People with an above-knee amputation need a knee joint that they can trust. It has to hold them when they stumble, sink under control when they sit down or walk downstairs, and swing freely when they step. We want a microprocessor prosthetic knee that senses the gait and adjusts its own resistance. The wearer supplies all the movement.

It must fit either leg and go under trousers. Wearers will shower, wade and kneel in it. Some stand all day at work and want to lock it against bending. If power or control fails, the knee must still sink slowly instead of collapsing, and the shin must still swing straight.

Prosthetists already stock the parts above and below. Both are clamps with four M8 set screws. Each grips a male four-sided head, 11 mm tall and 13 mm across its neck, with faces that lean 14 degrees. Each tilts up to 7 degrees on a dome of 25 mm radius. With the leg straight, both heads and the knee centre lie on one line. The centre must be marked for alignment.

| Target | Limit |
|---|---|
| Wearer | up to 150 kg |
| Braking against bending, straight to seated (90 degrees) | 100 N m |
| Bend | at least 115 degrees |
| Height over both heads | at most 300 mm |
| Depth, front to back | at most 140 mm |
| Width | at most 45 mm each side of the middle |
| Mass | at most 1,700 g |
| Kneeling, on the front of the knee | 1,500 N |
| Water and temperature | IP68 in fresh water, -10 to +60 °C |
| Use on one charge | 16 hours |
| Structural tests | ISO 10328 |
| Volume | 400 a year |
| Factory cost | 2,000 dollars, with at most 20,000 dollars of tooling |

The designer's answer:

Heights are measured from the end face of the lower head, and x runs forward from the leg's centre line.

**1. What the knee must carry**
- The wearer weighs 1,500 N. At toe-off I assume that the ground's force passes 100 mm ahead of the knee: 1,500 N × 0.1 m = 150 N m, pushing the knee straight at every step.
- In the other direction, the knee brakes 100 N m.

**2. Braking without a motor**
- A motor that resists 100 N m at 3 rad/s handles 300 W, and it needs a reducer. That doesn't suit 16 hours on a small battery.
- A dry friction brake changes its grip when wet.
- A rotary vane damper on the knee axis is compact, but its straight seals leak at their corners.
- I choose a linear hydraulic damper with round seals, which can be bought. A small motor moves only its valve.

**3. Lever, bore and where braking runs out**
- The rod pin sits 25.5 mm behind and 2.5 mm above the knee axis. The damper is 177.7 mm long between pivots and leans 9 degrees, so its lever is 24.8 mm when straight.
- 100 N m needs 100 / 0.0248 = 4.0 kN. On a 25 mm bore (491 mm²) that is 82 bar.
- At 60 degrees the lever is 17.2 mm, which takes 5.8 kN and 119 bar. A 20 mm bore would need 185 bar there.
- A relief valve in the piston opens at 160 bar, or 7.9 kN. That caps what bending can put on the damper's pins.
- The price is a lever that shrinks to nothing near 96 degrees. The check shows the shortfall.

**4. Room for the cell**
- Under the damper, a 68 mm cell would make the knee 334 mm tall.
- On a flank, its 22.2 mm tube would reach 26 + 22.2 = 48.2 mm from the middle.
- Behind the damper it would take the boards' room in the calf, while the space behind the kneecap stayed empty.
- It therefore stands in front, behind the kneecap. The boards for control and keys go in a sealed well at the back of the calf.

**5. A frame with two walls**
- Two walls flank the damper, joined by a base and a front bridge.
- The arms are narrowest near height 199, about 25 × 5.5 mm each. 150 N m gives 150,000 / (2 × 5.5 × 25² / 6) = 131 MPa. Aluminium 7075-T6 yields near 500 MPa.
- The walls hold about 80 cm³: 0.22 kg in aluminium and 0.63 kg in steel. They need their thickness for pins, bushes and threads, so steel would take the knee to about 1.9 kg, and the frame is aluminium.
- The lower dome is a separate piece on four M5 bolts. The long frame then needn't stand on end to have a square socket cut in it.

**6. Pins and bushes that run wet**
- The 15 mm knee shaft turns in two PTFE-lined bushes: 7,850 / (2 × 15 × 9) = 29 MPa.
- The 10 mm rod pin loads its bush with 7,850 / (10 × 12) = 65 MPa.
- Two 10 mm pins pressed into the frame carry the damper's foot. Each bends by 3,930 N × 3.6 mm / 98 mm³ = 144 MPa.
- These pins and the shaft are hardened 420 stainless steel.
- Even as a pin-ended strut 178 mm long, the 10 mm rod would buckle only at about 31 kN.

**7. Stopping a straight leg**
- The piston must not take toe-off, so a cross bar in the frame meets the end of a curved window in the upper block, 23.65 mm from the axis. 150 N m is 6.3 kN.
- The window is 6.7 mm wide and limits the bar's thickness. Its depth along the load is freer, so the bar is 9.9 × 5.9 mm and stands on edge.
- With the load spread evenly, it bends by 3,170 N × 13.55 mm / 68 mm³ = 630 MPa. Steel at 52 HRC yields at about 1,400 MPa.
- Two polyurethane bumpers touch 1.5 degrees earlier and soften the end of swing.

**8. One spool that fails safe**
- Separate valves for bending and straightening would need a second actuator. One 5 mm spool does both in sequence, so the two resistances can't be set independently.
- At home, two 0.4 mm orifices brake bending and a bypass frees straightening. At 1.2 mm of lift bending is locked; at 3.6 mm the knee swings freely.
- The return spring pushes with 3.7 N at home and 6 N at full lift. The stepper gives 10 N at 40 mm/s, so full travel takes 0.09 s. Unpowered, it runs back under 2 N and the spring takes the spool home.

**9. Oil that moves and swells**
- The rod displaces oil as it enters, and the oil expands with heat. An 18 mm floating piston on nitrogen takes up both.
- The 30.3 mm stroke moves that piston by 30.3 × (10/18)² = 9.4 mm of its 21 mm. 4 mm, or 1 ml, is reserve for cold and leakage.
- At 7 bar the gas also helps the leg straighten: 55 N × 24.8 mm = 1.4 N m.

**10. Kneeling past the battery**
- A milled aluminium arch, bonded into the knee pad, stands on the frame's arms and clears the cell's tube by 1.1 mm. A load on the pad's nose goes round the cell.

**11. Sensing and wiring in the wet**
- A magnet in the shaft's end faces a potted angle sensor. Four strain gauges sit below the damper's pivots, where the frame carries only what comes from the foot.
- The well has a gasket, a split seal round the leads and a vent membrane. Connectors outside it are rated IP68.
- Oil passages are drilled in solid metal, so there are no hoses. Leads run inside the covers; the motor, charging and battery leads have slack loops.

**12. One large mould**
- 20,000 dollars won't pay for moulds for nine plastic covers. The shin shell, the largest, is injection-moulded in PC-ABS. The knee pad, arm covers, calf cover, rear panel, ankle cover, battery case and lid are sintered in PA12, without tools.

**Making**
- Milled 7075: frame, upper block, cylinder body, rod eye, pad core.
- Turned 7075: lower dome, gland, retainer, pistons, caps.
- Turned, hardened and ground 420 stainless: shaft, pins, rod, sleeve, spool. The stop bar is milled and hardened.
- Pyramids: titanium grade 5, turned and milled.
- Keypad and dust cover: compression-moulded silicone, in two small tools.
- Gasket, lead seals and lamp window: laser-cut from sheet.
- Springs: coiled from stainless wire. Bumpers: cut from tube. Sensor case: printed in clear resin.
- Bought: bushes, seals, stepper, cell pack, connectors, gauges, fasteners.

**Assembly and service**
1. Bolt the dome and its pyramid to the frame, then press in the knee bushes.
2. Set the upper block, with its pyramid and bumpers in place, between the arms. Fit the shaft, pyramid bolt and stop bar.
3. Build the damper, fill it under vacuum, bleed it and charge it with nitrogen.
4. Press in the pivot pins and fit the rod pin.
5. Fit the angle sensor, sockets and gauges, then calibrate.
6. Fit the closed electronics well, ankle cover, shell and arm covers.
7. Fit the battery with two screws and the knee pad with one. Service starts here, in reverse.

**Check**
- Wearer of 150 kg, ISO 10328: to be tested. The stop bar's edges may press the upper block beyond yield and bed in. If so, the window's end needs a steel insert. Fatigue and the standard's static loads have still to be calculated.
- 100 N m: met by these sums from straight to 60 degrees, but not surely at 70 (103 N m there, within the relief spring's tolerance). **Missed beyond**: 66 N m at 80 degrees, 26 at 90, none near 96. That kept the lever and damper short, but it lets a wearer drop the last part of the way onto a seat. Before any knee goes to a wearer, the rod pin must move 25 degrees up round the knee axis, so that 90 degrees gets the lever that 65 degrees has now: 7.85 kN × 15.2 mm = 119 N m. The pin rises by 10.5 mm, so the upper head must go up 11 mm to clear it, which makes the knee 277 mm tall, and the damper needs 10 mm more stroke. Two things have still to be worked out: a longer barrel, whose upper ports move and take the valve's sleeve and spool with them, and an upper block with new room for the rod eye and a longer pyramid bolt. The model doesn't have these changes yet: it still has the lower rod pin, the 266 mm height and the 30.3 mm stroke.
- Bend: met, 130 degrees against 115.
- Height: met, 266 mm of 300. Depth: met, about 123 mm of 140. Width: met, under 40 mm of 45 each side. Trousers: to be tried.
- Either leg: met. The outside is symmetric but for the status lamp.
- Mass: met as drawn, 1,530 g of 1,700 g; the taller knee must be added up.
- Kneeling: to be tested. I estimate 160 MPa in the arch.
- IP68: to be tested.
- Temperature: from 20 °C, about 24 ml of oil shrinks by 0.6 ml of the 1 ml in reserve, or swells by 0.8 ml of 1.9 ml free. Braking heat and the longer stroke must be added; seals and electronics are to be tested.
- 16 hours: to be tested. The 12.4 Wh cell allows 0.78 W on average. A power budget must include the lock's holding current.
- Lock: to be tested. A lapped spool leaks a little, so a loaded knee creeps. Its rate must be worked out; more spool overlap would slow it.
- Loss of power: to be tested. At 100 N m the orifices should let a straight knee start to sink at roughly 100 degrees/s, and at 60 degrees roughly 170; they must be resized with the new pin. A 4 mm² bypass lets the shin straighten.
- Swing and stumbling: to be tested. Port drag and reaction time are still to be found.
- Load sensing: a gauge misplaced by 0.1 mm picks up some of the damper's thrust, so gauges are bonded in a jig and each knee is calibrated.
- Volume: milling, turning and sintering suit 400 a year; machine hours aren't worked out.
- Cost: not costed. Quotes must show 2,000 dollars a knee and 20,000 for tools. Toolless covers, one large mould and bought seals, bushes and stepper serve it.
- Heads and alignment: met, 11 mm tall, 13 mm across the neck, 14 degrees, 25 mm domes. A clamp's 7 degree tilt isn't shown: draw it over the upper block. Both heads and the knee centre lie on one line, and the arm covers carry the mark.

design.py (build123d, millimetres) builds the pieces and their assembly, and ends with product, the parts list, where each made piece names the folder of its shop programs. Its other words: bodies: what moves as one, the first standing still; joins: how the copies of a body hold; joints: a tree, each at 0 in the pose drawn; holds_by: the pair that keeps a setting, or hand, or load; stops: copies that meet at the end of a range; loops: pins that close a linkage; springs: their two ends; cables: drawn only; order: each copy with the way it comes from, and how far; show: about six seconds of the product at work; stands: false if it is held, hung or bolted down; mounted: what a wall, door or bench holds; in_place: wound, tied or threaded where it sits; carries: the load of its use; yearly: how many are made in a year; spec: the ratings, loads, sizes and flows of such a product; turn: leaves its place by turning; drives: what moves each axis. Part 1 of 4:

FILE: design.py
"""Microprocessor-controlled hydraulic knee prosthesis. +x is forward, y runs along the knee axis."""
import functools
import math
from bisect import bisect
from itertools import accumulate

from build123d import *


# ---------------------------------------------------------------- axes
HEIGHT = 266
KNEE_Z = 234
FLEXION = 130
PIN_X, PIN_Z = -25.5, 2.5  # rod pin, from the knee axis
PIVOT_X, PIVOT_Z = 2.5, 61  # lower damper pivot, on the rod's line
DAMPER_L = math.hypot(PIVOT_X - PIN_X, KNEE_Z + PIN_Z - PIVOT_Z)
LEAN = math.degrees(math.asin((PIVOT_X - PIN_X) / DAMPER_L))
STROKE = DAMPER_L - math.hypot(PIVOT_X, KNEE_Z - PIVOT_Z) + math.hypot(PIN_X, PIN_Z)

# ---------------------------------------------------------------- threads and fits
PITCH = {2: 0.4, 2.5: 0.45, 3: 0.5, 4: 0.7, 5: 0.8, 6: 1, 8: 1.25}
FINE = 1  # pitch of the M8, M12, M20 and M27 threads
CLEAR = {2: 2.4, 2.5: 2.9, 3: 3.4, 5: 5.5, 8: 8.4}
TAP_PAST, DRILL_PAST = 2, 4  # pitches that tap and drill go past a screw's tip
LEAD = 0.4  # lead-in of bores and shaft ends
POINT = math.tan(math.radians(31))  # slope of a drill's point
RUN, PRESS = 0.03, 0.03  # play of a running or slip fit; interference of a press fit in aluminium

# ---------------------------------------------------------------- ends: standard four-sided prosthetic pyramid on an R25 dome
PYRAMID_H, PYRAMID_NECK, PYRAMID_NECK_H, PYRAMID_LEAN = 11, 13, 3, 14
PYRAMID_CORNERS = [(8.3, 0), (8.3, PYRAMID_NECK_H), (10, 8.4), (7.4, PYRAMID_H)]  # turned outline that blunts the corners
COVE_R, COVE_Z, PYRAMID_MOUTH = 2, 2.4, (8.5, 3)  # the neck's cove; the hole in the top
COVE_X = PYRAMID_NECK / 2 + math.sqrt(COVE_R**2 - (PYRAMID_NECK_H - COVE_Z) ** 2)
SHANK_W, SHANK_L, SOCKET_R, PYRAMID_BOLT = 14, 11, 2.5, 8  # the square shank is drawn tight into its socket
UPPER_BOLT_L, LOWER_BOLT_L = 35, 30
DOME_R, DOME_FLAT = 25, 22  # the flat of a dome, from its centre
DOME_TOP = HEIGHT - PYRAMID_H - KNEE_Z
LOW_DOME_Z = PYRAMID_H + DOME_FLAT
SPIGOT_D, SPIGOT_H = 14, 7
DOME_BOLTS, DOME_BOLT_L = (17, 18), 20  # pitch in x and y of four M5
LOCK_Z = 20.5

# ---------------------------------------------------------------- upper block, about the knee axis
BLOCK_TOP, DOME_SKIRT = 13, 1.2
DOME_RIM = math.sqrt(DOME_R**2 - (DOME_FLAT - DOME_TOP + BLOCK_TOP + DOME_SKIRT) ** 2)
LUG_R, LUG_HALF, LUG_EDGE, TAIL_ANGLE = 10.5, 17.5, 2, 226
HUB_R, HUB_HALF, HUB_BACK, HUB_COVE = 20.3, 19.4, -17.2, 3.2
CHEEK_X, CHEEK_Z = 27.2, 4.5  # the hub's full width goes on over the window's front end
ARC_IN, ARC_OUT = 27, 33.5
SLOT_W, SLOT_END, SLOT_CORNER, ARC_SLOT_END, ARC_SLOT_Z = 13, -11.2, 5.7, 8, -20.6
STOP_SLOT, STOP_GLUE, STOP_L, STOP_ANGLE = (10, 6), 0.1, 52, 3  # stop bar, on edge in the arc window: its slots in the frame, its play in them, its length and its place
STOP_H, STOP_T = (size - STOP_GLUE for size in STOP_SLOT)
STOP_R, WINDOW_W = (HUB_R + ARC_IN) / 2, ARC_IN - HUB_R
STOP_SPREAD = math.degrees(math.asin((STOP_H - STOP_T) / 2 / STOP_R))  # the centres of its two round edges lie on the window's middle line
BUMPER_D, BUMPER_L, BUMPER_SEAT, BUMPER_Y, CUSHION = 6, 5, 5.8, 6, 1.5  # degrees that they give before the bar meets metal
BUMPER_BORE = 3  # room for the rubber that the seat and the bar displace
WINDOW_PLAY = 2 * math.degrees(math.asin((WINDOW_W - STOP_T) / 4 / STOP_R))
WINDOW_START, WINDOW_END = STOP_ANGLE + STOP_SPREAD + CUSHION - WINDOW_PLAY, STOP_ANGLE - STOP_SPREAD - FLEXION + WINDOW_PLAY
SHAFT_D, SHAFT_HALF, SHAFT_FLAT, SHAFT_FLAT_W = 15, 28.8, 7, 6.35
SHAFT_R = SHAFT_D / 2 - 0.005  # h6
KNEE_BUSH = (SHAFT_D, 17, 9, 23)  # bore, outside, length and flange; the flanges take the side load, with 0.2 of end play
TOP_SEAT_Z, BOLT_ROOM_D, SEAT_PLAY = -11, 13.5, 0.2
PIN_D, PIN_HALF, PIN_THREAD = 10, 14, 4  # the threads end short of the rod eye
PIN_R = (PIN_D - RUN) / 2
PIN_HEAD_D, PIN_HEAD_T, PIN_HEAD_SUNK, PIN_SCREW_L, PIN_KEY = 12.5, 2.5, 1.3, 5, 4
PIN_BOSS_D, PIN_RIM_T = 8.2, 1.8  # the step in the screw's head
PIN_LOCK_Y, PIN_LOCK_ROOM, PIN_LOCK_Z = 12, 7, -13
CUP_D, CUP_H, MAGNET_D, MAGNET_H = 8.5, 4, 6, 2.5
CUP_R, MAGNET_SEAT = CUP_D / 2 - 0.04, MAGNET_D + 0.1  # both are glued
CUP_SEAT_L = CUP_H - (CUP_D / 2 - CUP_R + LEAD) * POINT  # the cup lands on the drill's cone

# ---------------------------------------------------------------- frame
BASE_Z, BASE_TOP, BASE_HALF, BASE_SLOPE_Z = 30, 41, 21, 36
BASE_FRONT, BASE_BACK, FRAME_FRONT, FRAME_BACK, BOSS_R = 13, -19, 30, -22, 11.2
WAIST_Z = 54  # up to here the walls' edges are flat, for the strain gauges
BROW, BROW_Z = 2.4, 227.5  # the brow over the pad core's feet takes a kneeling wearer's drag
FRAME_OUTLINE = [  # x, z and corner radius, from the base up the front and down the back
    (BASE_FRONT, BASE_Z, 0), (BASE_FRONT, WAIST_Z, 40), (19, 105, 40), (FRAME_FRONT, 175, 30), (FRAME_FRONT, BROW_Z, 8), (FRAME_FRONT + BROW, BROW_Z + BROW, 0), (FRAME_FRONT + BROW, 243.7, 6),
    (-17.9, 245.7, 11), (4.8, 199, 20), (4.8, 184, 14), (FRAME_BACK, 145, 25), (FRAME_BACK, 75, 30), (BASE_BACK, WAIST_Z, 20), (BASE_BACK, BASE_Z + 4, 0), (BASE_BACK + 3, BASE_Z, 0)]
WALL_IN, WALL_OUT, BOSS_OUT = 20.5, 26, 29.2
RIB_END, RIB_R = (5.5, 216), 5
PIVOT_IN, PIVOT_OUT, PIVOT_PAD_R, PIVOT_STEP_Z, PIVOT_RAMP = 19.1, 28.5, 9, 71, 10
CHANNEL_R, WALL_T = 5.7, WALL_OUT - PIVOT_IN  # the wall where it is thickest
BRIDGE_X, BRIDGE_Z = 22, (176, 196)
BAY, BAY_SIZE = (-1, 116), (70, 14)  # a window in each wall holds a connector
PIVOT_D, PIVOT_TIP, PIVOT_PULLER = 10, 12, (4, 3)  # plain pins, borne by the whole wall; thread and grip of the screw that draws them
PIVOT_R, PIVOT_TIGHT_R, PIVOT_TIGHT_L = PIVOT_D / 2 - 0.005, (PIVOT_D + PRESS) / 2, 9.2  # h6 in the bush; pressed into the wall, which no cross hole may notch here
CALF_SCREWS, ANKLE_SCREW = [(-14, 90), (-14, 138)], (-6, 46.5)
COVER_SCREWS = [*CALF_SCREWS, ANKLE_SCREW]
ARM_SCREWS, ARM_PEG = [(18, 239.8), (25.3, 223)], (19, 199)
SENSOR_SCREWS = [(-0.3, 222.5), (5.5, 216)]
CASE_SCREW_Y, CASE_SCREW_Z, SHELL_SCREW, SHELL_SCREW_L = 14, 191.5, (22.6, 187), 8  # y and z on the bridge
PEG_D, PEG_L, PEG_CONE, SHELL_PEG_Z = 3, 4, 1.5, 33.5

# ---------------------------------------------------------------- damper, about its lower pivot, z along the rod
BORE_D, BORE_FLOOR, BARREL_R, BARREL_TOP = 25, 34, 15.5, 97
MOUTH_D, MOUTH_Z = 25.5, 78.2  # relief in which the piston's ring passes the upper ports
FOOT_Z, FOOT_R, FOOT_LUG, FOOT_CORNER = -11, 12.5, (9.5, 18), 2  # round the accumulator; half width and face of the pivot's lugs
MANIFOLD_Z, MANIFOLD_BACK, MANIFOLD_SIDE, MANIFOLD_CORNER, MANIFOLD_R = (22, 94), -29, 19.5, -8, 6
PORT_PAD_X, PORT_PAD_Y, PORT_PAD_TOP, PORT_PAD_R = -31, (-4, 10.5), 41, 3  # it leaves 2.5 of wall between its plugs and the valve
VALVE_X, VALVE_Y, GALLERY_X, CHECK_Y, RETURN_Y, PORT_Y, CHECK_Z = -20, 7.5, -19, -10, -1.5, 6, sum(MANIFOLD_Z) / 2
PORT_D, PORT_LOW, PORT_A, PORT_C, PORT_B = 3.3, 28, 36, 60, 80  # accumulator, flexion chamber, return, extension chamber
RETURN_Z = 29  # the foot of the return gallery
CHECK_THREAD, CHECK_D, CHECK_SEAT, BALL_D = 8, 7, 14.5, 5
CHECK_PLUG_L, CHECK_PLUG_IN = 8, 5  # a taper plug tightens before it is flush
PLUG_D, PLUG_L = 4, 4  # expander plugs
FILL_X, FILL_Z, FILL_SPOT, FILL_SEAL = 14.8, 27, 8, (7, 4.1, 1)
BALL_Z = CHECK_SEAT + math.sqrt(BALL_D**2 - PORT_D**2) / 2
GLAND_Z, GLAND_TOP, GLAND_THREAD, GLAND_THREAD_L, GLAND_RING_Z = 82, 100, 27, 7.5, 84.6
RETAINER_D, RETAINER_T, RETAINER_BOSS, RETAINER_H, RETAINER_BOLT_R, RETAINER_SCREWS = 27, 2.5, 16.5, 5.8, 10.4, 4
ROD_D, ROD_GAP, ROD_THREAD, ROD_LOW_L, ROD_TOP_L = 10, 0.3, 6, 9, 9
SEAL_OD, SEAL_H, SEAL_GROOVE, WIPER_OD, WIPER_H, WIPER_LIP_D, WIPER_Z = 16, 4, 5, 14, 3, 12.4, 2
GUIDE_OD, GUIDE_L, EYE_BUSH_OD, EYE_BUSH_L = 12, 8, 12, 12
PIVOT_BUSH, PIVOT_SEAT_L, BUSH_FLANGE_T = (PIVOT_D, 12, 7, 18), 6.3, 1
PISTON_TOP, PISTON_L, PISTON_RING_Z, BAND_Z, BAND_ID, BAND_W = 79, 12, 8.7, 1.5, 22, 4
PISTON_R, BAND_PLAY, PISTON_GROOVE = BORE_D / 2 - 0.1, 0.15, (20.1, 2.2)  # ISO 7425-1 housing: root and width
RELIEF_X, RELIEF_D, RELIEF_SEAT, RELIEF_BALL, RELIEF_THREAD, RELIEF_SCREW_L = 7, 1.3, 1.5, 2.5, 4, 3  # relief valve in the piston: 21 N on its seat are 160 bar
RELIEF_BALL_Z = RELIEF_SEAT + math.sqrt(RELIEF_BALL**2 - RELIEF_D**2) / 2
EYE_R, EYE_W, EYE_L, EYE_NECK, EYE_OILER = 9.8, 12.6, 22, 11, 2.5
# Accumulator: a floating piston on nitrogen. 7 bar on the rod are the extension assist: 1.4 N m when straight, 1.5 N m at 60 degrees
STORE_D, STORE_ROOF, STORE_THREAD, STORE_THREAD_L = 18, 30, 20, 6
STORE_PISTON_Z, STORE_PISTON_L, STORE_NOSE, STORE_RING_Z, STORE_CUP_D, STORE_CUP_L, STORE_SETTER = 12, 10, (10, 4), 7, 13.5, 7, (3, 3)
STORE_TRAVEL = STORE_PISTON_Z + STORE_PISTON_L + STORE_NOSE[1] - STORE_ROOF, STORE_PISTON_Z - FOOT_Z - STORE_THREAD_L
STORE_CAP_D, STORE_CAP_T, STORE_CAP_DISH, SPANNER_R, SPANNER_HOLE = 24.6, 1.5, (15, 1.5), 6.5, (2.5, 3)  # the dish is room for gas
GAS_VALVE, GAS_VALVE_HEAD = (6, 6), (10, 2)  # diameter and length of its thread, and of the collar that seats on the cap
# Valve cavity: it narrows downward in steps, so that no O-ring of the sleeve touches a port on its way in. The cap clamps the sleeve on its floor
CAVITY_D, CAVITY_Z, SLEEVE_Z = (8.8, 9, 9.7, 10.5), (34.5, 57.6, 76.6, 88), (32, 85)  # each step's diameter and top; the sleeve's ends
CAVITY_BALL, CAVITY_BALL_Z, CAVITY_MOUTH = 9.525, 57.4, 12.4  # a round lead-in for the deepest O-ring; room for the cap beside the barrel
NOSE_D, NOSE_L, NOSE_DRILL, THROAT_D = 8, 7, (7.8, 8), 5.4  # the chamber under the sleeve, and the way up from it
SLEEVE_SPIGOT, SLEEVE_COLLAR, SLEEVE_WAIST = (6.4, 0.8), 8.6, 7
SLEEVE_GROOVES, SLEEVE_RINGS = [(34, 40), (57, 63), (76.7, 82.1)], (54.2, 74, 83.6)  # flexion chamber, return, extension chamber; the O-ring over each
# Spool: at home, where its spring holds it, two orifices brake flexion and a bypass frees extension. Lifted, it shuts the orifices, opens extension, then shuts the bypass, and only then opens flexion
SPOOL_D, SPOOL_STEM, SPOOL_BORE, SPOOL_PLAY = 5, 3.7, 2.7, 0.008
SPOOL_LOCK, SPOOL_TRAVEL, SPOOL_LAP, EXTENSION_LIFT, BYPASS_LIFT = 1.2, 3.6, 0.5, 0.85, 1  # lifts for lock and for free swing; overlap in lock; lifts at which extension opens and the bypass shuts
FLEXION_D, STANCE_D, STANCE_Z, EXTENSION_D, EXTENSION_Z, BYPASS_D, BYPASS_Z = 2.5, 0.4, 38.5, 2, 78, 1.2, 81
SPOOL_LANDS = [(PORT_A - FLEXION_D / 2 - SPOOL_LAP - SPOOL_LOCK, STANCE_Z + STANCE_D / 2 + SPOOL_LAP - SPOOL_LOCK),
               (EXTENSION_Z - EXTENSION_D / 2 - EXTENSION_LIFT, BYPASS_Z + BYPASS_D / 2 - BYPASS_LIFT)]
SPOOL_COLLAR, SPOOL_COLLAR_Z, SPOOL_VENT_D, SPOOL_VENTS = 4.8, (82.9, 83.5), 1.8, (30.3, 81.75)
SPOOL_PIN, SPOOL_PIN_Z = (1, 4), 27.4
VALVE_THREAD, VALVE_THREAD_L, VALVE_CAP_TOP, VALVE_CAP_HEAD, VALVE_CAP_RING_Z, VALVE_CAP_SOCKET = 12, 4.5, 98, 10, 86.3, (4, 2.5, 3)  # socket: key, depth, and depth of its drilling
SPRING_ROOM, SPRING_ROOF = 5.2, 92.5
MOTOR_D, MOTOR_L, MOTOR_FLANGE_T, MOTOR_EARS, MOTOR_EAR_R, MOTOR_PILOT_L, MOTOR_TURN = 16, 24, 1.5, 22, 2.5, 4, -35
MOTOR_OUTLET, MOTOR_OUTLET_D = (-55, 10, 21), 4.5  # of its potted lead: direction, reach from the axis, and depth under the block
PLUNGER_D, PLUNGER_TAIL, PLUNGER_TIP, PLUNGER_BACK, PLUNGER_EYE = 2.5, 8, 28.8, 0.3, 1.1  # its eye is loose on the pin, so that the spool finds its own line
MOTOR_Z, MOTOR_SCREW_L = MANIFOLD_Z[0], 6
MOTOR_GRIP = MOTOR_SCREW_L - MOTOR_FLANGE_T
SPOOL_Z = MOTOR_Z + MOTOR_PILOT_L, SPRING_ROOF - SPOOL_TRAVEL
PROBE_AT, PROBE_D, PROBE_L = (-26, -8), 2.5, 6
# O-rings: bore, cord, groove root, groove width
GLAND_RING, STORE_RING, NOSE_RING = (23, 1.5, 23.1, 2), (15, 1.5, 15.5, 2), (6, 1, 6.4, 1.3)
VALVE_RINGS = [(7, 1, 7.4, 1.3), (8, 1, 8.1, 1.3), (8.5, 1, 8.9, 1.3)]
CAP_RING, GAS_RING = (20, 1.5, 23, 1.15), (6.5, 1, 8.6, 0.75)  # face seals: their seats' diameter and depth
# springs: wire, outside diameter, active coils, free length, fitted length
SPOOL_SPRING = (0.45, 4.8, 7, 15, SPRING_ROOF - SPOOL_COLLAR_Z[1])  # 3.7 N at home, 6 N at full lift
CHECK_WIRE, CHECK_COIL, RELIEF_WIRE, RELIEF_COIL = 0.3, 4.8, 0.6, 3
CHECK_SPRING_Z = BALL_Z + math.sqrt(BALL_D**2 - (CHECK_COIL - 2 * CHECK_WIRE) ** 2) / 2
CHECK_SPRING = (CHECK_WIRE, CHECK_COIL, 10, 17, MANIFOLD_Z[1] - CHECK_PLUG_IN - CHECK_Z - CHECK_SPRING_Z)
RELIEF_SPRING_Z = RELIEF_BALL_Z + math.sqrt(RELIEF_BALL**2 - (RELIEF_COIL - 2 * RELIEF_WIRE) ** 2) / 2
RELIEF_SPRING = (RELIEF_WIRE, RELIEF_COIL, 4, 6.3, 5.25)

# ---------------------------------------------------------------- skin
SEAM, SKIN, ARM_SKIN, TAB_T = 0.3, 2.2, 1.3, 2.2
WIDEST_X, TAIL_X, FAR = -8, -45, 90
# plan sections: z, front, half width, half width at TAIL_X, fullness of the flank, bluntness of the nose
SHIN_ROWS = [(18, 27.8, 30.4, 29, 2.2, 2.7), (39, 30.2, 31.5, 30, 2.2, 2.7), (60, 33.4, 33, 31.1, 2.15, 2.6), (81, 36.8, 34.6, 32.1, 2.1, 2.55), (102, 41.1, 36, 33, 2.03, 2.52),
             (123, 46.9, 37.2, 33.8, 1.92, 2.48), (144, 53.7, 38.1, 34.5, 1.79, 2.46), (165, 61.6, 38.8, 35, 1.63, 2.46), (186, 69.5, 39.3, 35.4, 1.48, 2.46)]
PAD_ROWS = [(180, 63.7, 36.6, 35, 1.63, 2.48), (213, 64.8, 37.1, 35, 1.63, 2.48), (252, 61.3, 37.2, 35, 1.63, 2.48)]  # a faint crease runs round the middle row
BAND_ROWS = [(164, 59.2, 36.4, 35, 1.66, 2.48), (180, 62, 36.6, 35, 1.65, 2.48), (196, 63.2, 36.7, 35, 1.64, 2.48)]
ARM_ROWS = [(170, 64, 36.6, 35, 1.63, 2.48), (219, 64, 36.7, 35, 1.63, 2.48), (224, 64, 37.6, 36, 1.63, 2.48), (252, 62, 37.4, 36, 1.63, 2.48)]
CROWN_ROWS = [(224, 67.6, 57, 56, 1.6, 2.45), (237, 60.7, 45.5, 44.5, 1.7, 2.45), (251, 48, 32, 31, 1.85, 2.45)]  # the bevel round the top
# seams seen from the side: x, z
SHELL_TOP = [(70, 163.6), (58.7, 168), (46, 173.6), (39.7, 176.8), (33.6, 179.8), (28.4, 181.7), (22.3, 182.7), (15.4, 181.7), (11, 179.8), (6.4, 177.2)]
SHELL_EDGE = [(6.4, 173), (-0.6, 164.6), (-14.5, 150.3), (-27, 138), (-33.2, 130.5), (-37.2, 124), (-40, 116), (-41.4, 101.5), (-41.2, 90), (-40, 79), (-38, 68.6),
              (-34.8, 58.3), (-31, 50.8), (-24, 41.7), (-16.4, 35.9), (-8.7, 32), (2.6, 28.6), (14.4, 26.7), (25, 26), (36, 25.9)]
RIM_IN, RIM_DROP, RIM_FADE_X = 1.9, 3.3, 20
DRAFT, FIN_T, FIN_Y, FIN_TOP, POST_L, SHELL_PLAY = 0.6, 1.4, (19, 26.5), 191, 15.3, 0.1
CATCH_BARB, CATCH_PLAY, CATCH_RAMP, CATCH_TOP = 0.8, 0.15, 30, 41
PAD_SEAM = [(9.8, 252), (14.9, 238.5), (18.4, 229.9), (21.4, 222.2), (24.4, 214.4), (27.2, 206.9), (28.7, 200.3), (29.2, 193.2), (29, 186.8), (27.8, 176)]
PAD_LIP = [(70, 182.3), (62.9, 184.6), (52.3, 188), (46, 190.5), (39.7, 192.3), (33.6, 193), (24, 193.2)]
TOP_Z, TOP_SLOPE = 249, 0.066  # over the knee axis, and its fall toward the front
OPENING_X, OPENING_HALF, OPENING_R = 35.5, 23, 16
FACET_X, FACET_R, FACET_SLOPE, FACET_SKIN = 43, 45, 8, 1.8  # the crescent in front of the top's flat band
PAD_SCREW_X, PAD_SCREW_Z, PAD_SCREW_ROOM = 48, 243.9, 6.4
BAND_T, PAD_TAB_Y, PAD_TAB_Z, PAD_TAB_T, PAD_TILT = 2, (13, 21), (184.5, 192, 198), 1.8, 5  # tabs behind the band: foot, bridge and top
PAD_PLAY = 0.3
CORE_X, CORE_R, CORE_Z, CORE_GLUE = 37.5, 24.5, (198, 230), 0.15  # centre and radius of the pad core's front
CORE_GAP, CORE_FOOT_X, CORE_COVE, CORE_BEVEL = 1.1, 36, 6, 6  # its gap to the cell's tube; where its feet begin; the bevel under the frame's brow
ARM_BACK_Y, ARM_FACE_Y, TONGUE_T = 26, 38.5, 2.4
ARM_BACK = [(8, 252), (-3.5, 249.3), (-8.6, 246.7), (-12.9, 240.8), (-13.9, 234.8), (-12.1, 228.9), (-8.3, 221.9), (-3.4, 212.3), (0.4, 202.7), (2.1, 193.6), (0.2, 184.8), (-5, 174)]
ARM_FACE = [(9, 251), (-0.5, 248.2), (-4.7, 245.6), (-9.3, 241.2), (-11.4, 235), (-10.6, 229.8), (-6.7, 222.6), (-1.6, 214.8), (4.2, 205.8), (9.6, 194), (10.2, 183), (5.5, 172)]
ARM_HEEL = (-2, 186.9)
MARK_R, MARK_W, MARK_L, MARK_Y, MARK_TURN = 3.7, 0.5, 9.4, 36.55, 5.4  # knee-centre mark for bench alignment
LAMP_X, LAMP_W, LAMP_PROFILE = 7, 4, [(29.5, 245.4), (33.8, 245.4), (33.8, 246.6), (31.4, 249), (29.5, 249)]
# calf sections: z, then x and y of the shell's edge, the crease, the bevel's two edges, and x of the crown
CALF_ROWS = [(60, -35.5, 31.8, -41.6, 30.4, -42.8, 30, -46.8, 23.3, -50.6), (75, -39.3, 32.2, -44, 30.2, -45.2, 29.8, -49.4, 23.6, -53),
             (90, -41.2, 32.8, -45.3, 30, -46.4, 29.6, -51.2, 24, -55), (105, -41.3, 33.3, -45.7, 29.8, -46.8, 29.5, -53, 24, -56.8),
             (120, -38.8, 34.1, -44.8, 29.5, -46.2, 29.3, -54.5, 24, -58.3), (135, -29.7, 35.6, -39, 29, -44.5, 28.9, -53.8, 23.8, -57.2),
             (150, -14.8, 37.6, -28.2, 28, -37.7, 27.9, -46.5, 23.8, -48), (165, -0.3, 38.2, -15.8, 27, -27.8, 26.9, -35, 24.5, -36),
             (180, 11, 36, -3.8, 26.5, -18, 26.4, -25, 24, -26), (195, 22, 35, 8, 26.2, -9, 26.1, -15, 23.5, -16), (210, 33, 34, 19, 26, -6, 25.9, -12, 23.5, -13)]
CALF_BACK = [(-3.9, 209), (-3.1, 200.3), (-4.1, 195.8), (-30.3, 160.6)]
HORN_IN, CALF_SILL_Z, CALF_FOOT_Z, TAB_W = 21.5, 153.5, 68.7, 11
PANEL_X, PANEL_Z, PANEL_CORNER, PANEL_BEVEL = -44.5, (62, 136), 8, 4
# underside of the ankle cover: x and z on its middle line, and at BOWL_Y
BOWL_Y = 33
BOWL_MID = [(36, 24.6), (20, 24.1), (2, 24.1), (-14, 24.8), (-25, 27), (-34.7, 32.6), (-42, 42.7), (-47, 54.5), (-49.5, 64), (-51, 75)]
BOWL_SIDE = [(36, 24.5), (20, 25.2), (2, 28), (-9, 31.5), (-16.8, 35.5), (-24.7, 41.3), (-31.8, 50.4), (-35.8, 58.2), (-39, 67), (-41.3, 77)]
BOWL_FULL = 3.2

# ---------------------------------------------------------------- rear panel and electronics; depths run inward from the panel's crown
PANEL_PLANE = Plane(origin=(-55.8, 0, 97), x_dir=(0, -1, 0), z_dir=(-math.cos(math.radians(6.7)), 0, -math.sin(math.radians(6.7))))
KEYS_Y, KEYS_SIZE, KEY_PITCH, KEYS_DEPTH, KEYS_SEAT, KEYS_FLANGE, KEY_PIP = 9.5, (44, 17), 13.3, 1, 3.6, 2, (3, 5)
KEY_MARK, KEY_MARK_W, KEY_MARK_DEPTH = 3, 1, 0.4  # half size of the reliefs by which a finger finds the keys
KEYS_HOLLOW, KEYS_SKIN, KEYS_SQUEEZE = (14, 41), 2.4, 0.75
WELL_HALF, WELL_Z, WELL_R, WELL_FLOOR, WELL_WALL, POCKET_DEPTH, PLATE_X = 18, (70, 131), 2, 17, 1.5, 5, -41
SEAT_HALF, SEAT_Z, WELL_SILL = 26, 65, 4  # the panel's seat, and the wall that the leads pass
GASKET_OFF, GASKET_W, GASKET_T, GASKET_GROOVE = 2.1, 1.6, 2, (2.6, 1.5)  # its middle line from the well; the groove's width and depth
PANEL_SCREWS, PANEL_HOLE = [(y, z) for y in (-23.5, 23.5) for z in (82, 104, 126)], 3.3
BOARD_T, POST_D, POST_HOLE = 1, 6, 3.8
BOARD_INSERT, PAD_INSERT = (3, 2, 3), (4, 3, 4)  # outside, thread, length
BUTTON_DEPTH, BUTTON_T, BUTTON_SIZE, BUTTON_HOLES = 6.8, 1.6, (34, 47), [(x, y) for x in (-14.2, 14.2) for y in (-13, 13)]
MAIN_DEPTH, MAIN_Y, MAIN_SIZE, MAIN_HOLES = 14.5, 6, (35, 50), [(x, y) for x in (-14.5, 14.5) for y in (-13.5, 15)]
LEADS = {"sensors": 10.4, "valve": -2, "charge": -9.3, "battery": -13.3}  # y of each lead where it leaves the well
SOCKETS = {"sensors": 8.6, "valve": -8.1}  # y of the main board's sockets; valve, charge and battery leads share one
RIBBON_Y, RIBBON_LOOP = (18.5, 21.3), 3  # its sockets on button and main board, both open downward; the foot of its loop
LEAD_X, LEAD_D, GROMMET_SIZE, GROMMET_T, GROMMET_SQUEEZE, LEAD_SLOT = -38.6, 2, (5, 31), 2.5, 0.7, (3.2, 29.5)  # the slot passes the leads' plugs
VIBRATOR_D, VIBRATOR_T, VIBRATOR_Y = 10, 2.7, -13
VENT_D, VENT_T, VENT_HOLE, VENT_AT = 7, 0.3, 3, (11, 13)
SENSOR_OUTLINE = [(9.4, 10), (-1.5, 10), (-7.6, 3.9), (-7.6, -3.6), (-3.7, -7.5), (9.4, -7.5)]  # the angle board, about the knee axis
SENSOR_FLOOR, SENSOR_ROOM, SENSOR_T, POTTING_T = 0.8, 1.5, 0.8, 1  # from the boss outward: the case's floor, the parts, the board and the resin on its back
SENSOR_WALL, SENSOR_LEDGE, SENSOR_PLAY, SENSOR_PILOT, SENSOR_EAR_T, SENSOR_SCREW_L, SENSOR_LEAD = 1, 0.6, 0.15, (0.8, 0.6), 1.5, 5, (6, -5)
SENSOR_H = SENSOR_FLOOR + SENSOR_ROOM + SENSOR_T + POTTING_T
# Strain gauges, on both edges of both walls under the damper's pivot, where all that they bear comes from the foot. They lie on the line that the pivot pins don't strain
GAUGE_Y, GAUGE_Z, GAUGE_SIZE = 22, 47, (5, 8, 1.5)
PORT_PLANE = Plane(origin=(-41.5, 0, 41.5), x_dir=(0, -1, 0), z_dir=(-math.cos(math.radians(31)), 0, -math.sin(math.radians(31))))
DUST_SIZE, DUST_R, DUST_DEPTH, DUST_TAB = (17, 22), 6, 3.4, (-35, -33, 26.6, 15, 6)  # tab: rear and front face, tip, root and tip width
DUST_LIP, DUST_LIP_T = 0.7, 1.1
TETHER_Z, TETHER_D, TETHER_L, TETHER_HEAD = 35.6, 1.8, 11, (2.6, 2)  # it slides out of the ankle cover as far as its head
CHARGE_D, CHARGE_L, CHARGE_FLANGE, CHARGE_SUNK, CHARGE_WALL = 10, 8, (12, 1), 2, 3  # its flange bears inside the wall
CELL_X, CELL_D, CELL_L, CASE_WALL, CASE_Z, LID_T = 46, 18.8, 68, 1.5, (162.5, 242.4), 3.5
CASE_R = CELL_D / 2 + 0.2 + CASE_WALL
CELL_PAD, EAR_T = (16, 2, 1.3), 5  # foam over the cell: diameter, free and fitted thickness
LID_HOLLOW, LID_BOSS, LID_WALL = 16, (15.6, 8), 1.3  # room for the pack's leads
# Sealed push-pull connectors
JACK_D, JACK_L, JACK_NOSE, JACK_RELIEF = 10, 22, (6.5, 7), (4.5, 8)  # a plug's grip and nose; the end and length of its bend relief
JACK_X, JACK_TILT, JACK_SEAT, JACK_FLANGE, JACK_SOCKET_L = 45, 12, 2.5, (12, 1), 16  # the battery's socket leans with the shell's front
LINK_W, LINK_Z, LINK_RELIEF = 10.5, 120, 5  # the cable sockets, on the front side of the frame's windows
CLIP_SIZE = (7, 7, 3.6)

BELOW = (Align.CENTER, Align.CENTER, Align.MAX)
ABOVE = (Align.CENTER, Align.CENTER, Align.MIN)


# ================================================================ helpers
def side(y, way=1):
    """A sketch plane at y whose x and y are the product's x and z, or x and -z for way -1; way 1 extrudes toward -y."""
    return Plane(origin=(0, y, 0), x_dir=(1, 0, 0), z_dir=(0, -way, 0))


def facing(at, way):
    """A place at a point whose z looks along way: a hole is sunk, and a screw driven, against it."""
    return Plane(origin=at, z_dir=way).location


def on_flank(spots, y):
    """Places on both flanks, at +-y, looking outward."""
    return [facing((x, s * y, z), (0, s, 0)) for x, z in spots for s in (1, -1)]


def polar(r, angle):
    return r * math.cos(math.radians(angle)), r * math.sin(math.radians(angle))


def half_section(points):
    """The half section (r, z) of a round piece."""
    return Face(Wire.make_polygon([(r, 0, z) for r, z in points]))


def groove(z, root, width, outer):
    """The half section of a groove centred on z."""
    return half_section([(root / 2, z - width / 2), (outer, z - width / 2), (outer, z + width / 2), (root / 2, z + width / 2)])


def drilled(d, depth, lead=0.0):
    """A blind hole below z = 0 that ends in the drill's point."""
    mouth = [(d / 2 + lead, 0), (d / 2, -lead)] if lead else [(d / 2, 0)]
    return Solid.revolve(half_section([(0, 0), *mouth, (d / 2, -depth), (0, -depth - d / 2 * POINT)]), 360, Axis.Z)


def bored(d, depth, lead=0.0):
    """A flat-bottomed hole below z = 0."""
    mouth = [(d / 2 + lead, 0), (d / 2, -lead)] if lead else [(d / 2, 0)]
    return Solid.revolve(half_section([(0, 0), *mouth, (d / 2, -depth), (0, -depth)]), 360, Axis.Z)


def tap_depths(m, grip):
    """Depth of thread and of tap drill for a screw that goes in by grip."""
    return grip + TAP_PAST * PITCH[m], grip + DRILL_PAST * PITCH[m]


def tapped(m, grip):
    """A blind tapped hole below z = 0."""
    thread, depth = tap_depths(m, grip)
    core = (m - PITCH[m]) / 2
    return Solid.revolve(half_section([(0, 0), (m / 2, 0), (m / 2, -thread), (core, -thread), (core, -depth), (0, -depth - core * POINT)]), 360, Axis.Z)


def hexagon(key, depth):
    """A hexagon socket below z = 0."""
    return Solid.extrude(Face(Wire.make_polygon([(*polar(key / math.sqrt(3), 60 * k), 0) for k in range(6)])), (0, 0, -depth))


def shifted(points, by):
    """A run of points moved square to itself, to the left of its direction."""
    out = []
    for k, (x, y) in enumerate(points):
        before, after = Vector(x, y) - Vector(points[max(k - 1, 0)]), Vector(points[min(k + 1, len(points) - 1)]) - Vector(x, y)
        way = (before * after.length**2 + after * before.length**2 if before.length and after.length else before + after).normalized()
        out.append((x - by * way.Y, y + by * way.X))
    return out


def profile(y, *runs, even=False):
    """A closed side outline at y: each list of (x, z) is a spline, each single point a corner, and lines join them."""
    runs = [[Vector(x, y, z) for x, z in (run if isinstance(run, list) else [run])] for run in runs]
    edges = []
    for run, following in zip(runs, runs[1:] + runs[:1]):
        if len(run) > 1:
            edges.append(Edge.make_spline(run, parameters=list(range(len(run))) if even else None))
        edges.append(Edge.make_line(run[-1], following[0]))
    return Wire(edges)


def prism(*runs, y=(-FAR, FAR)):
    """A side outline drawn across the product."""
    return Solid.extrude(Face(profile(y[0], *runs)), (0, y[1] - y[0], 0))


def box(x, y, z):
    """A box between pairs of coordinates."""
    return Solid.make_box(abs(x[1] - x[0]), abs(y[1] - y[0]), abs(z[1] - z[0]), Plane((min(x), min(y), min(z))))


def both(shape):
    """A feature of the +y side and its twin."""
    return [shape, shape.mirror(Plane.XZ)]


def row_at(rows, at):
    """A table's row between two of its own."""
    k = min(max(bisect([r[0] for r in rows], at), 1), len(rows) - 1)
    share = (at - rows[k - 1][0]) / (rows[k][0] - rows[k - 1][0])
    return [a + (b - a) * share for a, b in zip(rows[k - 1], rows[k])]


def plan(row, inset=0.0, steps=14):
    """Evenly spaced points of a plan section, from the left rear round the nose to the right rear."""
    _, front, half, tail, full, blunt = row
    turns = [math.pi / 2 * k / 200 for k in range(201)]
    fine = [(WIDEST_X + (front - WIDEST_X) * abs(math.cos(t)) ** (2 / full), half * math.sin(t) ** (2 / blunt)) for t in turns]
    fine += [(WIDEST_X - k, half - (half - tail) * (k / (WIDEST_X - TAIL_X)) ** 2) for k in range(1, 46)]
    run = [(s, *p) for s, p in zip([0, *accumulate(math.dist(a, b) for a, b in zip(fine, fine[1:]))], fine)]
    left = [tuple(row_at(run, run[-1][0] * k / steps)[1:]) for k in range(steps + 1)]
    return shifted(left[:0:-1] + [(x, -y) for x, y in left], -inset)


def hoop(points):
    curve = Edge.make_spline([Vector(p) for p in points], parameters=list(range(len(points))))
    return Wire([curve, Edge.make_line(points[-1], points[0])])


def body(rows, inset=0.0, ruled=False):
    """A smooth solid through plan sections."""
    return Solid.make_loft([hoop([(x, y, row[0]) for x, y in plan(row, inset)]) for row in rows], ruled)


def under_top(inset=0.0):
    """All that lies under the sloping top face."""
    return prism((-FAR, 0), (FAR, 0), (FAR, TOP_Z - inset - TOP_SLOPE * FAR), (-FAR, TOP_Z - inset + TOP_SLOPE * FAR))


def crown(inset=0.0):
    """All that lies inside the bevel round the top."""
    return body([(160, *CROWN_ROWS[0][1:]), *CROWN_ROWS], inset * math.sqrt(2), ruled=True)


def shell_rim():
    """All that lies inside the bevel on the shell's upper edge."""
    edge, line = SHELL_TOP[::-1], []
    for k in range(len(plan(SHIN_ROWS[0]))):
        z = SHELL_TOP[1][1]
        for _ in range(3):
            row = row_at(SHIN_ROWS, z - RIM_DROP)
            z = row_at(edge, max(plan(row)[k][0], RIM_FADE_X))[1]
        line.append((plan(row, -2 * RIM_IN)[k], plan(row, 2 * RIM_IN)[k], z))
    return Solid.make_loft([hoop([(*wide, 10) for wide, _, _ in line]), hoop([(*wide, z - 3 * RIM_DROP) for wide, _, z in line]),
                            hoop([(*narrow, z + RIM_DROP) for _, narrow, z in line]), hoop([(*narrow, 200) for _, narrow, _ in line])], True)


def shell_outline(gap=0.0):
    top, edge = shifted(SHELL_TOP, -gap), shifted(SHELL_EDGE, -gap)
    corner = SHELL_TOP[-1][0] - gap
    return prism(top[:-1] + [(corner, top[-1][1])], [(corner, edge[0][1])] + edge[1:], (top[0][0], edge[-1][1]))


def arm_outline(inset=0.0):
    """The arm cover's curved, leaning rear edge."""
    rows = [(OPENING_HALF - inset, ARM_BACK), (ARM_BACK_Y, ARM_BACK), (ARM_FACE_Y, ARM_FACE)]
    return Solid.make_loft([profile(y, shifted(edge, inset), (FAR, 165), (FAR, 260), even=True) for y, edge in rows], True)


def calf(inset=0.0):
    """The calf: a scoop behind the shell's edge, a flat strip, a bevel and the crowned back."""
    wires = []
    for z, ex, ey, cx, cy, dx, dy, bx, by, back in CALF_ROWS:
        lip = (ex + 0.3 * (ex - cx), ey + 0.3 * (ey - cy))
        left = [(45, lip[1] - inset), (lip[0] + 0.5 * inset, lip[1] - inset), (cx + 0.5 * inset, cy - inset), (dx + 0.5 * inset, dy - inset), (bx + inset, by - 0.6 * inset)]
        left = [Vector(x, y, z) for x, y in left]
        right = [Vector(p.X, -p.Y, z) for p in left[::-1]]
        rear = Edge.make_spline([left[-1], Vector(back + inset, 0, z), right[0]], parameters=[0, 1, 2])
        lines = lambda run: [Edge.make_line(a, b) for a, b in zip(run, run[1:])]
        wires.append(Wire([*lines(left), rear, *lines(right + left[:1])]))
    return Solid.make_loft(wires)


def bowl(inset=0.0):
    """The rounded underside of the ankle."""
    wires = []
    for k in range(-4, 5):
        share = (abs(k) * 9 / BOWL_Y) ** BOWL_FULL
        edge = [(a + (c - a) * share, b + (d - b) * share) for (a, b), (c, d) in zip(BOWL_MID, BOWL_SIDE)]
        edge = shifted(edge, -inset * (1 + 0.6 * share))
        wires.append(profile(9 * k, edge, (edge[-1][0], FAR), (edge[0][0], FAR), even=True))
    return Solid.make_loft(wires)


def rounded(plane, width, height, radius, start, end, at=(0, 0)):
    """A round-cornered block on a plane, between two heights over it."""
    with BuildSketch(plane.offset(start)) as sketch:
        with Locations(at):
            if 2 * radius < min(width, height):
                RectangleRounded(width, height, radius)
            else:
                SlotOverall(max(width, height), min(width, height), rotation=90 * (height > width))
    return Solid.extrude(sketch.sketch.face(), plane.z_dir * (end - start))


def across(half, z, radius, x):
    """A round-cornered block that lies along x, +-half wide between the heights z."""
    return rounded(Plane.YZ, 2 * half, z[1] - z[0], radius, *x, at=(0, sum(z) / 2))


def countersunk(depth):
    """The seat of an ISO 10642 M3 screw."""
    r = CLEAR[3] / 2
    return Solid.revolve(half_section([(0, 1), (3.4, 1), (3.4, 0), (r, r - 3.4), (r, -depth), (0, -depth)]), 360, Axis.Z)


def on_panel(x, y, depth):
    return PANEL_PLANE.location * Pos(x, y, -depth)


TAB_Y = (WALL_OUT, WALL_OUT + TAB_T)
STOP_LOW, STOP_HIGH = (Vector(polar(STOP_R, STOP_ANGLE + s * STOP_SPREAD)) for s in (-1, 1))
STOP = side(0).location * Pos(0, KNEE_Z) * Pos((STOP_LOW + STOP_HIGH) / 2) * Rot(0, 0, STOP_ANGLE + 90)  # x runs up the bar's section
STOP_SEAT = STOP * Pos(STOP_GLUE / 2, 0)  # the bar stands on its slots' lower ends, so that the glue bears no load at extension
BUMPERS = [(STOP_HIGH.X, s * BUMPER_Y, STOP_HIGH.Y + STOP_T / 2 + BUMPER_L) for s in (1, -1)]  # the floors of their seats


# ================================================================ thigh link
def make_pyramid():
    """Standard prosthetic male pyramid; z = 0 is the flat of its dome."""
    lean, far = math.tan(math.radians(PYRAMID_LEAN)), 12
    with BuildPart() as pyramid:
        revolve(half_section([(0, -SHANK_L), (PYRAMID_CORNERS[0][0], -SHANK_L), *PYRAMID_CORNERS[1:], (0, PYRAMID_H)]), Axis.Z)
        with BuildSketch(Plane.XZ):
            shank, neck, top = (SHANK_W + PRESS) / 2, PYRAMID_NECK / 2, PYRAMID_NECK / 2 + lean * (PYRAMID_H - PYRAMID_NECK_H)
            Polygon((shank, -SHANK_L), (far, -SHANK_L), (far, PYRAMID_H), (top, PYRAMID_H), (neck, PYRAMID_NECK_H), (shank, PYRAMID_NECK_H), align=None)
            with Locations((COVE_X, COVE_Z)):
                Circle(COVE_R)
        flank = extrude(amount=far, both=True, mode=Mode.PRIVATE)
        with PolarLocations(0, 4):
            add(flank, mode=Mode.SUBTRACT)
        chamfer(pyramid.edges().group_by(Axis.Z)[0], LEAD)
        with Locations((0, 0, PYRAMID_H)):
            CounterBoreHole(PYRAMID_BOLT / 2, PYRAMID_MOUTH[0] / 2, PYRAMID_MOUTH[1])
    return pyramid.part


def block_outline():
    """Lug, arc and nose, seen from the side."""
    tail = Vector(polar(ARC_OUT, TAIL_ANGLE))
    with BuildSketch() as outline:
        with BuildLine():
            to_tail = tail - Vector(PIN_X, PIN_Z)
            touch = math.degrees(math.atan2(to_tail.Y, to_tail.X) - math.acos(LUG_R / to_tail.length))
            nose = (math.sqrt(ARC_OUT**2 - BLOCK_TOP**2), BLOCK_TOP)
            lug = CenterArc((PIN_X, PIN_Z), LUG_R, 90, (touch - 90) % 360)
            Line(lug @ 1, tail)
            ThreePointArc(tail, (0, -ARC_OUT), nose)
            Line(nose, lug @ 0)
        make_face()
        fillet(outline.vertices().sort_by(Axis.X)[-1], 3)
        fillet(outline.vertices().sort_by(Axis.Y)[0], 10)
    return outline.sketch


def hub_outline():
    with BuildSketch() as outline:
        Circle(HUB_R)
        with Locations((HUB_BACK, BLOCK_TOP)):
            Rectangle(HUB_R - HUB_BACK, BLOCK_TOP, align=(Align.MIN, Align.MAX))
            Rectangle(2 * ARC_OUT, 2 * ARC_OUT, align=(Align.MIN, Align.MAX), mode=Mode.INTERSECT)
        with Locations((0, BLOCK_TOP)):
            Rectangle(CHEEK_X, BLOCK_TOP - CHEEK_Z, align=(Align.MIN, Align.MAX))
    return outline.sketch

def make_upper_block():
    with BuildPart() as block:
        extrude(Plane.XZ * block_outline(), amount=LUG_HALF, both=True)
        fillet([e for face in block.faces().filter_by(Axis.Y) for e in face.edges()], LUG_EDGE)
        extrude(Plane.XZ * hub_outline(), amount=HUB_HALF, both=True)
        with Locations(*[(HUB_BACK, s * (LUG_HALF + HUB_COVE), 0) for s in (1, -1)]):  # the hub blends into the lugs
            Cylinder(HUB_COVE, 2 * HUB_R, mode=Mode.SUBTRACT)
        with BuildSketch(Plane.XZ):  # dome
            with BuildLine():
                flat = math.sqrt(DOME_R**2 - DOME_FLAT**2)
                Polyline((flat, DOME_TOP), (0, DOME_TOP), (0, BLOCK_TOP), (DOME_RIM, BLOCK_TOP), (DOME_RIM, BLOCK_TOP + DOME_SKIRT))
                RadiusArc((DOME_RIM, BLOCK_TOP + DOME_SKIRT), (flat, DOME_TOP), -DOME_R)
            make_face()
        revolve(axis=Axis.Z)
        with BuildSketch(Plane.XZ):  # window for the stop bar
            SlotArc(Edge.make_circle(STOP_R, start_angle=WINDOW_END, end_angle=WINDOW_START), WINDOW_W)
        extrude(amount=HUB_HALF, both=True, mode=Mode.SUBTRACT)
        with Locations(*BUMPERS):  # drilled through the arc, so that the bumpers are changed with the knee bent
            Cylinder(BUMPER_SEAT / 2, 2 * ARC_OUT, align=BELOW, mode=Mode.SUBTRACT)
        for end, floor in ((SLOT_END, BLOCK_TOP), (ARC_SLOT_END, ARC_SLOT_Z)):  # room for the rod eye, and the way to the pyramid's bolt
            add(rounded(Plane.XY, 60, SLOT_W, SLOT_CORNER, -ARC_OUT - 1, floor, at=(end - 30, 0)), mode=Mode.SUBTRACT)
        add(rounded(Plane.XY, SHANK_W, SHANK_W, SOCKET_R, DOME_TOP - SHANK_L, DOME_TOP), mode=Mode.SUBTRACT)
        with Locations(facing((0, 0, TOP_SEAT_Z), (0, 0, -1))):
            Cylinder(BOLT_ROOM_D / 2, ARC_OUT, align=ABOVE, mode=Mode.SUBTRACT)
            Cylinder(CLEAR[PYRAMID_BOLT] / 2, DOME_TOP - TOP_SEAT_Z, align=BELOW, mode=Mode.SUBTRACT)
        with Locations(*on_flank([(0, 0)], HUB_HALF)):
            add(bored(SHAFT_D, HUB_HALF, LEAD), mode=Mode.SUBTRACT)
        with Locations(*on_flank([(PIN_X, PIN_Z)], LUG_HALF)):
            add(bored(PIN_HEAD_D + SEAT_PLAY, PIN_HEAD_SUNK), mode=Mode.SUBTRACT)
        with Locations(*on_flank([(PIN_X, PIN_Z)], LUG_HALF - PIN_HEAD_SUNK)):
            add(bored(PIN_D, LUG_HALF, LEAD), mode=Mode.SUBTRACT)
        with Locations(*[facing((PIN_X, s * PIN_LOCK_Y, PIN_LOCK_Z), (0, 0, -1)) for s in (1, -1)]):
            Cylinder(PIN_LOCK_ROOM / 2, 20, align=ABOVE, mode=Mode.SUBTRACT)
            Cylinder(2, PIN_Z - PIN_LOCK_Z, align=BELOW, mode=Mode.SUBTRACT)
        with Locations(facing((SLOT_END - 1, 0, 0), (-1, 0, 0))):
            Cylinder(2, -SLOT_END, align=BELOW, mode=Mode.SUBTRACT)  # set screw of the knee shaft
    return block.part


def make_knee_shaft():
    with BuildPart() as shaft:
        Cylinder(SHAFT_R, 2 * SHAFT_HALF)
        chamfer(shaft.edges().filter_by(GeomType.CIRCLE), LEAD)
        with Locations((0, 0, SHAFT_HALF)):
            add(drilled(CUP_D, CUP_SEAT_L), mode=Mode.SUBTRACT)
        add(box((-SHAFT_FLAT, -SHAFT_D), (-SHAFT_D, SHAFT_D), (-SHAFT_FLAT_W / 2, SHAFT_FLAT_W / 2)), mode=Mode.SUBTRACT)
        Cylinder(CLEAR[PYRAMID_BOLT] / 2, 2 * SHAFT_D, rotation=(90, 0, 0), mode=Mode.SUBTRACT)  # the pyramid's bolt passes here
    return shaft.part


def make_magnet_cup():
    # Keeps the steel shaft from shorting the magnet
    with BuildPart() as cup:
        Cylinder(CUP_R, CUP_H, align=BELOW)
        chamfer(cup.edges().filter_by(GeomType.CIRCLE).sort_by(Axis.Z)[0], LEAD)
        add(bored(MAGNET_SEAT, MAGNET_H), mode=Mode.SUBTRACT)
    return cup.part


def make_rod_pin():
    with BuildPart() as pin:
        Cylinder(PIN_R, 2 * PIN_HALF)
        chamfer(pin.edges().filter_by(GeomType.CIRCLE), LEAD)
        with Locations(*[facing((0, 0, s * PIN_HALF), (0, 0, s)) for s in (1, -1)]):
            add(tapped(PIN_THREAD, PIN_SCREW_L), mode=Mode.SUBTRACT)
    return pin.part


PIN_NECK, PIN_ROOT = LUG_HALF - PIN_HEAD_SUNK - PIN_HALF - 0.1, 1.5
PIN_HEAD = [(PIN_BOSS_D / 2, PIN_HEAD_T), (PIN_BOSS_D / 2, PIN_RIM_T), (PIN_HEAD_D / 2 - LEAD, PIN_RIM_T), (PIN_HEAD_D / 2, PIN_RIM_T - LEAD), (PIN_HEAD_D / 2, 0)]
PIN_SHANK = [(PIN_D / 2 - 0.1, 0), (PIN_D / 2 - 0.1, -PIN_NECK), (PIN_ROOT, -PIN_NECK), (PIN_ROOT, -PIN_NECK - 1.1), (PIN_THREAD / 2, -PIN_NECK - 1.1), (PIN_THREAD / 2, 0.5 - PIN_NECK - PIN_SCREW_L),
             (PIN_ROOT, -PIN_NECK - PIN_SCREW_L)]
PIN_SOCKET = 2.4, 3  # depth of the hexagon and of its drilling


def make_pin_screw():
    with BuildPart() as screw:
        revolve(half_section([(0, PIN_HEAD_T), *PIN_HEAD, *PIN_SHANK, (0, PIN_SHANK[-1][1])]), Axis.Z)
        with Locations((0, 0, PIN_HEAD_T)):
            add(hexagon(PIN_KEY, PIN_SOCKET[0]), mode=Mode.SUBTRACT)
            add(drilled(PIN_KEY, PIN_SOCKET[1], LEAD), mode=Mode.SUBTRACT)
    return screw.part


# ================================================================ shin link
def frame_outline():
    with BuildSketch() as outline:
        Polygon(*[p[:2] for p in FRAME_OUTLINE], align=None)
        for x, z, radius in FRAME_OUTLINE:
            if radius:
                fillet(outline.vertices().sort_by_distance((x, z, 0))[0], radius)
        with Locations(BAY):
            SlotOverall(*BAY_SIZE, rotation=90, mode=Mode.SUBTRACT)
    return outline.sketch


def boss_outline():
    """A bearing's boss, with a rib down the arm."""
    reach = Vector(RIB_END) - Vector(0, KNEE_Z)
    way, splay = math.degrees(math.atan2(reach.Y, reach.X)), math.degrees(math.acos((BOSS_R - RIB_R) / reach.length))
    with BuildSketch() as outline:
        with Locations((0, KNEE_Z)):
            Circle(BOSS_R)
        with Locations(RIB_END):
            Circle(RIB_R)
        Polygon(*[Vector(c) + Vector(polar(r, way + s * splay)) for c, r, s in (((0, KNEE_Z), BOSS_R, -1), (RIB_END, RIB_R, -1), (RIB_END, RIB_R, 1), ((0, KNEE_Z), BOSS_R, 1))], align=None)
    return outline.sketch


def channel_outline(bridge=False):
    """The room between the frame's walls, seen from the front."""
    left = [(PIVOT_IN, BASE_TOP), (PIVOT_IN, PIVOT_STEP_Z), (WALL_IN, PIVOT_STEP_Z + PIVOT_RAMP), (WALL_IN, HEIGHT)]
    with BuildSketch() as outline:
        Polygon(*left, *[(-y, z) for y, z in left[::-1]], align=None)
        if bridge:
            with Locations((0, sum(BRIDGE_Z) / 2)):
                Rectangle(2 * WALL_OUT, BRIDGE_Z[1] - BRIDGE_Z[0], mode=Mode.SUBTRACT)
        fillet([v for v in outline.vertices() if round(v.Y) in (BASE_TOP, *BRIDGE_Z)], CHANNEL_R)
    return outline.sketch


def make_frame():
    with BuildPart() as frame:
        extrude(Plane.XZ * frame_outline(), amount=WALL_OUT, both=True)
        extrude(Plane.XZ * boss_outline(), amount=BOSS_OUT, both=True)
        with BuildSketch(Plane.XZ):
            with Locations((PIVOT_X, PIVOT_Z)):
                Circle(PIVOT_PAD_R)
        extrude(amount=PIVOT_OUT, both=True)
        extrude(Plane.YZ.offset(FRAME_BACK) * channel_outline(), amount=BRIDGE_X - FRAME_BACK, dir=(1, 0, 0), mode=Mode.SUBTRACT)
        extrude(Plane.YZ * channel_outline(bridge=True), amount=FRAME_FRONT + BROW, dir=(1, 0, 0), mode=Mode.SUBTRACT)
        with BuildSketch(Plane.YZ):  # the base narrows into the ankle cover
            Polygon((BASE_HALF, BASE_Z), (WALL_OUT, BASE_Z), (WALL_OUT, BASE_SLOPE_Z), align=None)
            mirror(about=Plane.YZ)
        extrude(amount=FRAME_FRONT, both=True, mode=Mode.SUBTRACT)
        with Locations(*on_flank([(0, KNEE_Z)], -WALL_IN)):  # the bushes are pressed in from between the arms
            add(bored(KNEE_BUSH[1], BOSS_OUT - WALL_IN, LEAD), mode=Mode.SUBTRACT)
        with BuildSketch(STOP_SEAT):  # slots for the stop bar
            SlotOverall(*STOP_SLOT)
        extrude(amount=WALL_OUT, both=True, mode=Mode.SUBTRACT)
        mouths = frame.edges(Select.LAST).group_by(Axis.Y)
        chamfer(mouths[0] + mouths[-1], LEAD)
        with Locations(*on_flank([(PIVOT_X, PIVOT_Z)], PIVOT_OUT)):
            add(bored(PIVOT_D, PIVOT_OUT, LEAD), mode=Mode.SUBTRACT)
        for spots, hole in ((COVER_SCREWS, tapped(3, WALL_T)), (ARM_SCREWS, tapped(2.5, WALL_T)), ([ARM_PEG], drilled(PEG_D, WALL_T))):
            with Locations(*on_flank(spots, WALL_OUT)):
                add(hole, mode=Mode.SUBTRACT)
        with Locations(*on_flank(SENSOR_SCREWS, BOSS_OUT)[::2]):
            add(tapped(2, SENSOR_SCREW_L - SENSOR_EAR_T), mode=Mode.SUBTRACT)
        with Locations(*[facing((FRAME_FRONT, s * CASE_SCREW_Y, CASE_SCREW_Z), (1, 0, 0)) for s in (1, -1)]):
            add(bored(3, FRAME_FRONT - BRIDGE_X), mode=Mode.SUBTRACT)
        with Locations(*[facing((FRAME_FRONT, s * SHELL_SCREW[0], SHELL_SCREW[1]), (1, 0, 0)) for s in (1, -1)]):
            add(tapped(3, SHELL_SCREW_L - FIN_T), mode=Mode.SUBTRACT)
        with Locations(facing((BASE_FRONT, 0, SHELL_PEG_Z), (1, 0, 0))):
            add(drilled(PEG_D, PEG_L), mode=Mode.SUBTRACT)
        with Locations(facing((0, 0, BASE_Z), (0, 0, -1))):
            add(bored(SPIGOT_D, BASE_TOP - BASE_Z), mode=Mode.SUBTRACT)
            with GridLocations(*DOME_BOLTS, 2, 2):
                add(bored(CLEAR[5], BASE_TOP - BASE_Z), mode=Mode.SUBTRACT)
    return frame.part


def make_stop_bar():
    """It stands on edge to the load: its upper edge ends extension, its lower edge flexion."""
    with BuildPart() as bar:
        with BuildSketch():
            SlotOverall(STOP_H, STOP_T)
        extrude(amount=STOP_L / 2, both=True)
        chamfer([edge for end in bar.faces().filter_by(Axis.Z) for edge in end.edges()], LEAD)
    return bar.part


def make_lower_dome():
    """The dome is a piece of its own, bolted under the frame's base: its socket is out of a three-axis mill's reach."""
    flat, rim = (math.sqrt(DOME_R**2 - h**2) for h in (DOME_FLAT, LOW_DOME_Z - BASE_Z))
    spigot = (SPIGOT_D - RUN) / 2
    with BuildPart() as dome:
        with BuildSketch(Plane.XZ):
            with BuildLine():
                Polyline((rim, BASE_Z), (spigot, BASE_Z), (spigot, BASE_Z + SPIGOT_H - LEAD), (spigot - LEAD, BASE_Z + SPIGOT_H), (0, BASE_Z + SPIGOT_H), (0, PYRAMID_H), (flat, PYRAMID_H))
                RadiusArc((flat, PYRAMID_H), (rim, BASE_Z), -DOME_R)
            make_face()
        revolve(axis=Axis.Z)
        add(rounded(Plane.XY, SHANK_W, SHANK_W, SOCKET_R, 0, PYRAMID_H + SHANK_L), mode=Mode.SUBTRACT)
        Cylinder(CLEAR[PYRAMID_BOLT] / 2, BASE_TOP, align=ABOVE, mode=Mode.SUBTRACT)
        with Locations((0, 0, BASE_Z)), GridLocations(*DOME_BOLTS, 2, 2):
            add(tapped(5, DOME_BOLT_L - (BASE_TOP - BASE_Z)), mode=Mode.SUBTRACT)
        with Locations(facing((0, 0, LOCK_Z), (-1, 0, 0))):
            Cylinder(2.5, DOME_R, align=ABOVE, mode=Mode.SUBTRACT)
    return dome.part


def make_pivot_pin():
    """z = 0 is flush with the frame's pad, on which the press's ram stops."""
    length = PIVOT_OUT - PIVOT_TIP
    with BuildPart() as pin:
        Cylinder(PIVOT_R, length, align=BELOW)
        Cylinder(PIVOT_TIGHT_R, PIVOT_TIGHT_L, align=BELOW)
        rims = pin.edges().filter_by(GeomType.CIRCLE).sort_by(Axis.Z)
        chamfer([rims[0], rims[-1]], LEAD)
        add(tapped(*PIVOT_PULLER), mode=Mode.SUBTRACT)
    return pin.part


# ================================================================ damper
CROSS_PORTS = [(PORT_PAD_X, PORT_Y, PORT_LOW, -2), (PORT_PAD_X, PORT_Y, PORT_A, -7), (MANIFOLD_BACK, CHECK_Y, PORT_A, -3), (MANIFOLD_BACK, CHECK_Y, PORT_B, -3)]  # mouth, and x where the drill ends
